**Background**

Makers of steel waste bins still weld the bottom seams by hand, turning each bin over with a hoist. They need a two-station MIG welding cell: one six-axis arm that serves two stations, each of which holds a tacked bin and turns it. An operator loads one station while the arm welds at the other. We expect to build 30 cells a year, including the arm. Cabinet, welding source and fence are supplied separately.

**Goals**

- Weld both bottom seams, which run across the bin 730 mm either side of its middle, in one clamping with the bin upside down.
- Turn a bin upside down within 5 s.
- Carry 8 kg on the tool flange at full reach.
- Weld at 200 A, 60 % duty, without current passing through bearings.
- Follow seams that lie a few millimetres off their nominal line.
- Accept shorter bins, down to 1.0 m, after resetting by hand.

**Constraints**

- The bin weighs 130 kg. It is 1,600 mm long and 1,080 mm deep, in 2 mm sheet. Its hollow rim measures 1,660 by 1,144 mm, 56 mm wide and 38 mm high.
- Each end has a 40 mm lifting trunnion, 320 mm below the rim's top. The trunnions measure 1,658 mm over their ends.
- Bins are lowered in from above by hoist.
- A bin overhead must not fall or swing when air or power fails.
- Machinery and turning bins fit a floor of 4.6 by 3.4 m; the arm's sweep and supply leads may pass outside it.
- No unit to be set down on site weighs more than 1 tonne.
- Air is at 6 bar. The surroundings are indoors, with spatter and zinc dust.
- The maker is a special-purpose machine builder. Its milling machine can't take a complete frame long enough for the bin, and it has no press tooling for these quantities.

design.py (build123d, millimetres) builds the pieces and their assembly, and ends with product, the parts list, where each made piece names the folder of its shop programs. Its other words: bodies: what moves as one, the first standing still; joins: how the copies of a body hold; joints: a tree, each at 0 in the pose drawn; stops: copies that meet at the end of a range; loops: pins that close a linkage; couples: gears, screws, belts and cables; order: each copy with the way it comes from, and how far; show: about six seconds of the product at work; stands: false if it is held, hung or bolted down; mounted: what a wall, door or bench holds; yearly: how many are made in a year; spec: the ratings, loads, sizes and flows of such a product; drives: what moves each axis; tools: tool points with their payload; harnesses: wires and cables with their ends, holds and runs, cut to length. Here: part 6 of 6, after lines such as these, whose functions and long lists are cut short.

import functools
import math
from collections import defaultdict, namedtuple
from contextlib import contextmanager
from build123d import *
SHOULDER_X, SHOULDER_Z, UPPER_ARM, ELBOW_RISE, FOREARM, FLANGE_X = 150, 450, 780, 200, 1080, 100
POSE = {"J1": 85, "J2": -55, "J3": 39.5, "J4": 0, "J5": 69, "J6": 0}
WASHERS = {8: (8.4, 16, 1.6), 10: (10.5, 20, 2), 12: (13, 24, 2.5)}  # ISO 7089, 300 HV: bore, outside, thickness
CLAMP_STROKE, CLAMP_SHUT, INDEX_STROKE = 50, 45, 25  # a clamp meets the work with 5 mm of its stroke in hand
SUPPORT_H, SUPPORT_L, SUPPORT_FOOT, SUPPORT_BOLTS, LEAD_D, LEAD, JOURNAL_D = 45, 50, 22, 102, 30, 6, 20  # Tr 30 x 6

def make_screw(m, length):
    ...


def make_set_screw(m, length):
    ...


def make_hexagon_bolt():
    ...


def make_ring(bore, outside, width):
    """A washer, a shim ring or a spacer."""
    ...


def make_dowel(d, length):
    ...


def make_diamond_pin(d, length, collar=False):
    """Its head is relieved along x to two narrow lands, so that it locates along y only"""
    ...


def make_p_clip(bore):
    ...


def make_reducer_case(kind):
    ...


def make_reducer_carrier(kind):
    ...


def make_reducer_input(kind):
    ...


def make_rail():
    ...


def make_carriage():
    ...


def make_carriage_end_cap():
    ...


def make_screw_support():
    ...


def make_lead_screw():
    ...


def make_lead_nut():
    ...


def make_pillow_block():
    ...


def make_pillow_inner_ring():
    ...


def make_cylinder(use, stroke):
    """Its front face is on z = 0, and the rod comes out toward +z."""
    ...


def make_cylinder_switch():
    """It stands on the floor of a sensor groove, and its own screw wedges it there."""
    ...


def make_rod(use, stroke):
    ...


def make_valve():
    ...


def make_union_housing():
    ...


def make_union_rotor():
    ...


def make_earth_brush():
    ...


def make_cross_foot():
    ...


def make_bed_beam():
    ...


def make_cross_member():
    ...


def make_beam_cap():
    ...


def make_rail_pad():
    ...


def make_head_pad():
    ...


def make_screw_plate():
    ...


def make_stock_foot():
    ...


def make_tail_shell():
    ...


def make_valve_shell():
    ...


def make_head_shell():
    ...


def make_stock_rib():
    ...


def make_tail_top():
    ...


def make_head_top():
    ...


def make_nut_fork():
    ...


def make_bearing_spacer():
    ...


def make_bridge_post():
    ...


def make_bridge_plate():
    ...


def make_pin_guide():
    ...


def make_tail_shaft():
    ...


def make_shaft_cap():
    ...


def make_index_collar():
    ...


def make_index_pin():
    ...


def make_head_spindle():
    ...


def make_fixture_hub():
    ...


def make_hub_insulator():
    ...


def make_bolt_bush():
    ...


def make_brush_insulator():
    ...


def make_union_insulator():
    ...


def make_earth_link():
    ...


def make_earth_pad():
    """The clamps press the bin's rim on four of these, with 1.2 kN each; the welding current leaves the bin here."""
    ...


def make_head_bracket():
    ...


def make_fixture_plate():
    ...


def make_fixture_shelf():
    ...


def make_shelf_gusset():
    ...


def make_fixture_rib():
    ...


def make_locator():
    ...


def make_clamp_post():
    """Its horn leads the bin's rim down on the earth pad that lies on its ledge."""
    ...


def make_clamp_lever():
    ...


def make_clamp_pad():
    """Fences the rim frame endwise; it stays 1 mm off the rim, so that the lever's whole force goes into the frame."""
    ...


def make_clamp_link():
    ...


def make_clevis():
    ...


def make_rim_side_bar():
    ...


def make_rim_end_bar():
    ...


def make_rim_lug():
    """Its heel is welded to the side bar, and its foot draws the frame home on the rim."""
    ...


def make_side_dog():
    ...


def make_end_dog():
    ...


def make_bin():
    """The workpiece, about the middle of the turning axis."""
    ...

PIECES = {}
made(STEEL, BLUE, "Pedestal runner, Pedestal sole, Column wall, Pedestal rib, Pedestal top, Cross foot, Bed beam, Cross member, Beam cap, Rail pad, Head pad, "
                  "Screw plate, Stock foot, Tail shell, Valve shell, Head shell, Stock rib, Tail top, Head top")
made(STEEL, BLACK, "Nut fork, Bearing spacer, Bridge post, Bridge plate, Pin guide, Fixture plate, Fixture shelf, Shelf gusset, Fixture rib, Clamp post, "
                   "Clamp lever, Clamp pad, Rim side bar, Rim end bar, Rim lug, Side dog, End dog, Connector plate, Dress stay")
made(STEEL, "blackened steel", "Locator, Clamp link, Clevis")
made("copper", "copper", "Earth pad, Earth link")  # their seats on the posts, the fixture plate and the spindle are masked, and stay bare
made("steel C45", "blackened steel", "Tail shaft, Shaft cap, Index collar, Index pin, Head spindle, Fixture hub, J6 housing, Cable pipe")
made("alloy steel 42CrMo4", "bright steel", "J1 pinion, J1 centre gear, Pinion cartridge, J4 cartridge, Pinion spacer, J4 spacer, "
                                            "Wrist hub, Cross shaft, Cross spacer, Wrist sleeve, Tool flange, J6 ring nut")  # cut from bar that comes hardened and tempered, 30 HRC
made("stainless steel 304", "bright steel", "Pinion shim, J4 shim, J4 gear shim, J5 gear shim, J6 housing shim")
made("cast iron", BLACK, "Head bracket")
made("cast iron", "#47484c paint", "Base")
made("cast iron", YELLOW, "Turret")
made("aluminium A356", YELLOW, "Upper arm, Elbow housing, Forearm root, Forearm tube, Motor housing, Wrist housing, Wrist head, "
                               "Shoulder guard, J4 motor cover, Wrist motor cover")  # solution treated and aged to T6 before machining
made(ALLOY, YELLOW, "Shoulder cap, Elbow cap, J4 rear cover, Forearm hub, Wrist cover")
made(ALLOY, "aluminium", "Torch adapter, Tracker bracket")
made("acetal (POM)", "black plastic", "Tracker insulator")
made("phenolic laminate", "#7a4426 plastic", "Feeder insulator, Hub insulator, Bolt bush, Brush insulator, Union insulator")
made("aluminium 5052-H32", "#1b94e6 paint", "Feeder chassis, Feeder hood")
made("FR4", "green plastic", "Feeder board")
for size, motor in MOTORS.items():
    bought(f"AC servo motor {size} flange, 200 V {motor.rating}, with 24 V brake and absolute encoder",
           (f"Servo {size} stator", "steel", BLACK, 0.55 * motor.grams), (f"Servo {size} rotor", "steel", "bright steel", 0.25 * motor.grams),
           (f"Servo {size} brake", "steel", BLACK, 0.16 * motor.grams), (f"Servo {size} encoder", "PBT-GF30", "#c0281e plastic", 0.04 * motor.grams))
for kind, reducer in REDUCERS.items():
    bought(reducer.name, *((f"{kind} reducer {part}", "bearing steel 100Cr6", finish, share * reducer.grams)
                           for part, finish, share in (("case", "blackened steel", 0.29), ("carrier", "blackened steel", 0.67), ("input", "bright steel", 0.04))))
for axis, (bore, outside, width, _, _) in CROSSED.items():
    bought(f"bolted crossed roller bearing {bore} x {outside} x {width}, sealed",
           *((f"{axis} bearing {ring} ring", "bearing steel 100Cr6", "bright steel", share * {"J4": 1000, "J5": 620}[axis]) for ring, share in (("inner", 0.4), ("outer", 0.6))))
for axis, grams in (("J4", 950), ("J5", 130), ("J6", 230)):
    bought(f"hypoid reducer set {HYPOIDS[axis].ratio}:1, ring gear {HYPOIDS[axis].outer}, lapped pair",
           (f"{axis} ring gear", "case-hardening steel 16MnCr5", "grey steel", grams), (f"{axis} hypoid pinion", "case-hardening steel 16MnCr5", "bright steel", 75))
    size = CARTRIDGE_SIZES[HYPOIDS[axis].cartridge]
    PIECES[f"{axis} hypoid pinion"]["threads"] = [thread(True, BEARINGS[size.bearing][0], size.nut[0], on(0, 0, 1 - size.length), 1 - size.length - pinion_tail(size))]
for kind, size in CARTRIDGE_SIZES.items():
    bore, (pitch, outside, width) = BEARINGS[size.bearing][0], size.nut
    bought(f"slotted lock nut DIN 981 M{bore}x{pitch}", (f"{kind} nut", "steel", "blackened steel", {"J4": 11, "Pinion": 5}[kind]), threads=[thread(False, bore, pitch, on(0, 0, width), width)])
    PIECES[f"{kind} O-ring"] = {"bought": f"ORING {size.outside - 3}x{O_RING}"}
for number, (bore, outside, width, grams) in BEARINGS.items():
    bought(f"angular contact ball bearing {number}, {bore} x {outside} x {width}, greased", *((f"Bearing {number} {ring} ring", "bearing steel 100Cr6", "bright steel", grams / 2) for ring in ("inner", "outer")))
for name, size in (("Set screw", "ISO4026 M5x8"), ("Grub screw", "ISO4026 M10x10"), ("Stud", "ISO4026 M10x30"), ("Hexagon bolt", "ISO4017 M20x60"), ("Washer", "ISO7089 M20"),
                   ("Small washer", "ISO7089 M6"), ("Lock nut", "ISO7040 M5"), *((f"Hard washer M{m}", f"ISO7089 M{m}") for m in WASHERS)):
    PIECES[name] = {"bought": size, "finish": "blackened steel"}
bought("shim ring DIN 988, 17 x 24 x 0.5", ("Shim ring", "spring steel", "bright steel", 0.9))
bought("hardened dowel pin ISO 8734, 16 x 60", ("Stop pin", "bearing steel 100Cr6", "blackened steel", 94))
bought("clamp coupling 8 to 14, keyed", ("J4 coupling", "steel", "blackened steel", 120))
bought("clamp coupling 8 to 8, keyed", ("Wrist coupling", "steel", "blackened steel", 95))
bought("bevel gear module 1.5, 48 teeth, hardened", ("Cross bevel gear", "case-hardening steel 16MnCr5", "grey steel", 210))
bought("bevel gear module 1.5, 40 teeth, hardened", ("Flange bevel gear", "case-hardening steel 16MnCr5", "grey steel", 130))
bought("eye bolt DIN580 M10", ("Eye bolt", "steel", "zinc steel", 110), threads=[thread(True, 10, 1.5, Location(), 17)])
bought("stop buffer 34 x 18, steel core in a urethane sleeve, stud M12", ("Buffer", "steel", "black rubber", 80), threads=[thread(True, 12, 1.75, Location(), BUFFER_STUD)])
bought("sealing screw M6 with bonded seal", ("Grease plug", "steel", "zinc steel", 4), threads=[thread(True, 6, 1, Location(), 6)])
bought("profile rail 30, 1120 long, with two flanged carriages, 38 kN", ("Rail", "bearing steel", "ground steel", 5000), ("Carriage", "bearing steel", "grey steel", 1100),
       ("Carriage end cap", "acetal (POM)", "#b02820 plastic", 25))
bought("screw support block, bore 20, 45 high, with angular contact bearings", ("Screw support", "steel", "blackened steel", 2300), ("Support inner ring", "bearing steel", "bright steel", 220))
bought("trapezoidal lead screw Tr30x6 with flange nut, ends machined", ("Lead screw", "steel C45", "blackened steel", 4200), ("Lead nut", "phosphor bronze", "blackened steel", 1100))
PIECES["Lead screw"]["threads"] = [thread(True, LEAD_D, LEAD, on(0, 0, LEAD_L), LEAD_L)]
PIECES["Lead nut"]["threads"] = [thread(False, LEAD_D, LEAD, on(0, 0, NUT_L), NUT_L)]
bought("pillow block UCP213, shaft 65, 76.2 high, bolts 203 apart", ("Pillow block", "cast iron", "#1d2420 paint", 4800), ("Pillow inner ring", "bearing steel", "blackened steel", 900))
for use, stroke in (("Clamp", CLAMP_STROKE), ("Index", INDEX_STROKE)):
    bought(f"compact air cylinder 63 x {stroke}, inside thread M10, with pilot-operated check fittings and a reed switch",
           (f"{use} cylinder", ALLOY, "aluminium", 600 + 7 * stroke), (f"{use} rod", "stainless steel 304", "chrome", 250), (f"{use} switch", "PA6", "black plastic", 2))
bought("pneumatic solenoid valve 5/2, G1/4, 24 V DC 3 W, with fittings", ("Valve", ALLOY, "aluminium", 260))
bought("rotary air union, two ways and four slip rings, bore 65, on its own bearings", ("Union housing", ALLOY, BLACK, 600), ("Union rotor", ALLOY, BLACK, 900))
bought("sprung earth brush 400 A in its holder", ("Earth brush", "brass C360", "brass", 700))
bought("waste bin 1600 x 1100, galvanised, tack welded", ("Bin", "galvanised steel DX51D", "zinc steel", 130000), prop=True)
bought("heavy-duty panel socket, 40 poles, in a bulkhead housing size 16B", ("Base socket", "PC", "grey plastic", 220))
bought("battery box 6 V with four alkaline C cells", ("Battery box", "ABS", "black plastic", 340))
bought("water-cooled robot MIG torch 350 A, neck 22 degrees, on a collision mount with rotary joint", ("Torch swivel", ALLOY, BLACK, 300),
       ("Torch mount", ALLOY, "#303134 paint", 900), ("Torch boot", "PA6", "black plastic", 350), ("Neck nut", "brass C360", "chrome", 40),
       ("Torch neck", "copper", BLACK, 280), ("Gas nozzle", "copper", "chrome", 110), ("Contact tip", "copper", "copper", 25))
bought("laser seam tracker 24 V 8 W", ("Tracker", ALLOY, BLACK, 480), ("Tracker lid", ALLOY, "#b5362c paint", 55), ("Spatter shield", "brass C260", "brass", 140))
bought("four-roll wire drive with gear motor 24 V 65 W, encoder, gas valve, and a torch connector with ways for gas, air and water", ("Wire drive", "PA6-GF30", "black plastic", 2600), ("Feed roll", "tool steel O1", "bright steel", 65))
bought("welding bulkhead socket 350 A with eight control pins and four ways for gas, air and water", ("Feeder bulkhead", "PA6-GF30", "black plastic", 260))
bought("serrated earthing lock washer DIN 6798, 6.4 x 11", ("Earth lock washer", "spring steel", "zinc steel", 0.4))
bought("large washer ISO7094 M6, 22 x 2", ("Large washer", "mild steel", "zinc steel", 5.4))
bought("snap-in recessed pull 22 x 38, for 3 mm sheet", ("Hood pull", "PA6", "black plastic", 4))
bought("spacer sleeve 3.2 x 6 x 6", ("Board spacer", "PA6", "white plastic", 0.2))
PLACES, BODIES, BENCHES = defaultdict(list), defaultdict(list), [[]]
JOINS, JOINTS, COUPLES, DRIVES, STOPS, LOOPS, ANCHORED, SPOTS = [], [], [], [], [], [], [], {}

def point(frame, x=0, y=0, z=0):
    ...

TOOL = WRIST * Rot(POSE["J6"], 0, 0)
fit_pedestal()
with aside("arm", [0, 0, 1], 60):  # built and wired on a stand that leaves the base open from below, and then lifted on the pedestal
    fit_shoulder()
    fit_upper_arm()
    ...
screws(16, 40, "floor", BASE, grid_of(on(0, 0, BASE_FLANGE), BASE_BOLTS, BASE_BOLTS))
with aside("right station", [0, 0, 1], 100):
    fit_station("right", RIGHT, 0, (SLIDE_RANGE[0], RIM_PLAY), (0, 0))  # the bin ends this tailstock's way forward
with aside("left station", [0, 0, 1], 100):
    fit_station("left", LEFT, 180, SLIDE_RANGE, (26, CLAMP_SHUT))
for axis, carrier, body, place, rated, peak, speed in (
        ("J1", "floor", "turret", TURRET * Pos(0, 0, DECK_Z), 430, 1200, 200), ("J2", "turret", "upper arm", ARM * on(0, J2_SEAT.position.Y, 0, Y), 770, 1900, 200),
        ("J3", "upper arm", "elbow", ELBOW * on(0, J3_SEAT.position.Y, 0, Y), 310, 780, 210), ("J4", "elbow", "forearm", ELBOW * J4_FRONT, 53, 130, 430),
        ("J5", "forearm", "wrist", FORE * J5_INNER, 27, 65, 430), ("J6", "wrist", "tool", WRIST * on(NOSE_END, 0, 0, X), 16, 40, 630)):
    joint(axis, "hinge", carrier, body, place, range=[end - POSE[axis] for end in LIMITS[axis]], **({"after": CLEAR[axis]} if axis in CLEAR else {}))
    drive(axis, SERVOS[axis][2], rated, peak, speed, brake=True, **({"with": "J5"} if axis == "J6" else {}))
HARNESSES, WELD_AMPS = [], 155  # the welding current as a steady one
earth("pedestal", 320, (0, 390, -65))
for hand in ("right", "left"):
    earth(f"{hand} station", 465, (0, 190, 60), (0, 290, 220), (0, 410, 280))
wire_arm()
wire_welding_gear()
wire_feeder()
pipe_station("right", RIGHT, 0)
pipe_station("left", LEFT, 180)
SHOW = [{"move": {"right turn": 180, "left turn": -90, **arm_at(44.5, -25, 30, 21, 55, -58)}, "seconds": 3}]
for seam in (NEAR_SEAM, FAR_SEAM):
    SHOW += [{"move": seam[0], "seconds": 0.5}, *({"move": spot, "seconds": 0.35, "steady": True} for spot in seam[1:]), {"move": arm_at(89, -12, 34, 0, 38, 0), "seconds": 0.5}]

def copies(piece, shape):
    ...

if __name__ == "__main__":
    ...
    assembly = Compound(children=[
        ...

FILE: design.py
        *copies("Screw M4x40", make_screw(4, 40)),  # Screw M4x40
        *copies("Screw M4x30", make_screw(4, 30)),  # Screw M4x30
        *copies("Screw M16x40", make_screw(16, 40)),  # Screw M16x40
        *copies("Cross foot", make_cross_foot()),  # Cross foot
        *copies("Bed beam", make_bed_beam()),  # Bed beam
        *copies("Beam cap", make_beam_cap()),  # Beam cap
        *copies("Rail pad", make_rail_pad()),  # Rail pad
        *copies("Head pad", make_head_pad()),  # Head pad
        *copies("Cross member", make_cross_member()),  # Cross member
        *copies("Screw plate", make_screw_plate()),  # Screw plate
        *copies("Rail", make_rail()),  # Rail
        *copies("Carriage", make_carriage()),  # Carriage
        *copies("Carriage end cap", make_carriage_end_cap()),  # Carriage end cap
        *copies("Lead screw", make_lead_screw()),  # Lead screw
        *copies("Lead nut", make_lead_nut()),  # Lead nut
        *copies("Screw support", make_screw_support()),  # Screw support
        *copies("Support inner ring", make_ring(JOURNAL_D, 34, SUPPORT_L)),  # Support inner ring
        *copies("Stock foot", make_stock_foot()),  # Stock foot
        *copies("Valve shell", make_valve_shell()),  # Valve shell
        *copies("Stock rib", make_stock_rib()),  # Stock rib
        *copies("Tail shell", make_tail_shell()),  # Tail shell
        *copies("Tail top", make_tail_top()),  # Tail top
        *copies("Nut fork", make_nut_fork()),  # Nut fork
        *copies("Screw M10x30", make_screw(10, 30)),  # Screw M10x30
        *copies("Screw M10x35", make_screw(10, 35)),  # Screw M10x35
        *copies("Bearing spacer", make_bearing_spacer()),  # Bearing spacer
        *copies("Screw M12x35", make_screw(12, 35)),  # Screw M12x35
        *copies("Tail shaft", make_tail_shaft()),  # Tail shaft
        *copies("Index collar", make_index_collar()),  # Index collar
        *copies("Dowel 16x120", make_dowel(16, 120)),  # Dowel 16x120
        *copies("Pillow block", make_pillow_block()),  # Pillow block
        *copies("Pillow inner ring", make_pillow_inner_ring()),  # Pillow inner ring
        *copies("Grub screw", make_set_screw(10, 10)),  # Grub screw
        *copies("Shaft cap", make_shaft_cap()),  # Shaft cap
        *copies("Washer", make_ring(21, 37, 3)),  # Washer

        *copies("Hexagon bolt", make_hexagon_bolt()),  # Hexagon bolt
        *copies("Bridge post", make_bridge_post()),  # Bridge post
        *copies("Bridge plate", make_bridge_plate()),  # Bridge plate
        *copies("Pin guide", make_pin_guide()),  # Pin guide
        *copies("Index cylinder", make_cylinder("Index", INDEX_STROKE)),  # Index cylinder
        *copies("Index rod", make_rod("Index", INDEX_STROKE)),  # Index rod
        *copies("Index switch", make_cylinder_switch()),  # Index switch
        *copies("Screw M8x30", make_screw(8, 30)),  # Screw M8x30
        *copies("Stud", make_set_screw(10, 30)),  # Stud
        *copies("Index pin", make_index_pin()),  # Index pin
        *copies("Cable clip 14", make_p_clip(14)),  # Cable clip 14
        *copies("Valve", make_valve()),  # Valve
        *copies("Head shell", make_head_shell()),  # Head shell
        *copies("Head top", make_head_top()),  # Head top
        *copies("Screw M10x25", make_screw(10, 25)),  # Screw M10x25
        *copies("Head bracket", make_head_bracket()),  # Head bracket
        *copies("Screw M12x40", make_screw(12, 40)),  # Screw M12x40
        *copies("Heavy reducer case", make_reducer_case("Heavy")),  # Heavy reducer case
        *copies("Heavy reducer carrier", make_reducer_carrier("Heavy")),  # Heavy reducer carrier
        *copies("Heavy reducer input", make_reducer_input("Heavy")),  # Heavy reducer input
        *copies("Brush insulator", make_brush_insulator()),  # Brush insulator
        *copies("Union insulator", make_union_insulator()),  # Union insulator
        *copies("Earth brush", make_earth_brush()),  # Earth brush
        *copies("Head spindle", make_head_spindle()),  # Head spindle
        *copies("Cable clip 26", make_p_clip(26)),  # Cable clip 26
        *copies("Union housing", make_union_housing()),  # Union housing
        *copies("Union rotor", make_union_rotor()),  # Union rotor
        *copies("Fixture hub", make_fixture_hub()),  # Fixture hub
        *copies("Dowel 16x100", make_dowel(16, 100)),  # Dowel 16x100
        *copies("Hub insulator", make_hub_insulator()),  # Hub insulator
        *copies("Fixture plate", make_fixture_plate()),  # Fixture plate
        *copies("Fixture shelf", make_fixture_shelf()),  # Fixture shelf
        *copies("Shelf gusset", make_shelf_gusset()),  # Shelf gusset
        *copies("Fixture rib", make_fixture_rib()),  # Fixture rib
        *copies("Clamp post", make_clamp_post()),  # Clamp post
        *copies("Bolt bush", make_bolt_bush()),  # Bolt bush
        *copies("Hard washer M12", make_ring(*WASHERS[12])),  # Hard washer M12
        *copies("Screw M12x50", make_screw(12, 50)),  # Screw M12x50
        *copies("Earth pad", make_earth_pad()),  # Earth pad
        *copies("Dowel 8x40", make_dowel(8, 40)),  # Dowel 8x40
        *copies("Collared diamond pin 8x40", make_diamond_pin(8, 40, collar=True)),  # Collared diamond pin 8x40
        *copies("Locator", make_locator()),  # Locator
        *copies("Screw M10x45", make_screw(10, 45)),  # Screw M10x45
        *copies("Clevis", make_clevis()),  # Clevis
        *copies("Clamp cylinder", make_cylinder("Clamp", CLAMP_STROKE)),  # Clamp cylinder
        *copies("Clamp rod", make_rod("Clamp", CLAMP_STROKE)),  # Clamp rod
        *copies("Clamp switch", make_cylinder_switch()),  # Clamp switch
        *copies("Screw M10x60", make_screw(10, 60)),  # Screw M10x60
        *copies("Earth link", make_earth_link()),  # Earth link
        *copies("Bin", make_bin()),  # Bin
        *copies("Rim side bar", make_rim_side_bar()),  # Rim side bar
        *copies("Rim end bar", make_rim_end_bar()),  # Rim end bar
        *copies("Rim lug", make_rim_lug()),  # Rim lug
        *copies("Side dog", make_side_dog()),  # Side dog
        *copies("End dog", make_end_dog()),  # End dog
        *copies("Clamp lever", make_clamp_lever()),  # Clamp lever
        *copies("Clamp pad", make_clamp_pad()),  # Clamp pad
        *copies("Dowel 10x36", make_dowel(10, 36)),  # Dowel 10x36
        *copies("Clamp link", make_clamp_link()),  # Clamp link
    ])

product = {
    "name": "Welding robot cell with two positioners",
    "yearly": 30,
    "pieces": PIECES,
    "bodies": BODIES,
    "joins": JOINS,
    "joints": sorted(JOINTS, key=lambda entry: entry["name"] not in POSE),
    "couples": COUPLES,
    "drives": DRIVES,
    "stops": STOPS,
    "loops": LOOPS,
    "harnesses": HARNESSES,
    "order": BENCHES[0],
    "show": SHOW,
    "tools": [{"on": "Tool flange-1", "at": point(TOOL, FLANGE_X), "payload_kg": 8}],
    "stands": False,
    "mounted": ANCHORED,
    "spec": {"grams": 1950000},  # the arm's 150 kg, and an estimate for pedestal, positioners and bin
}
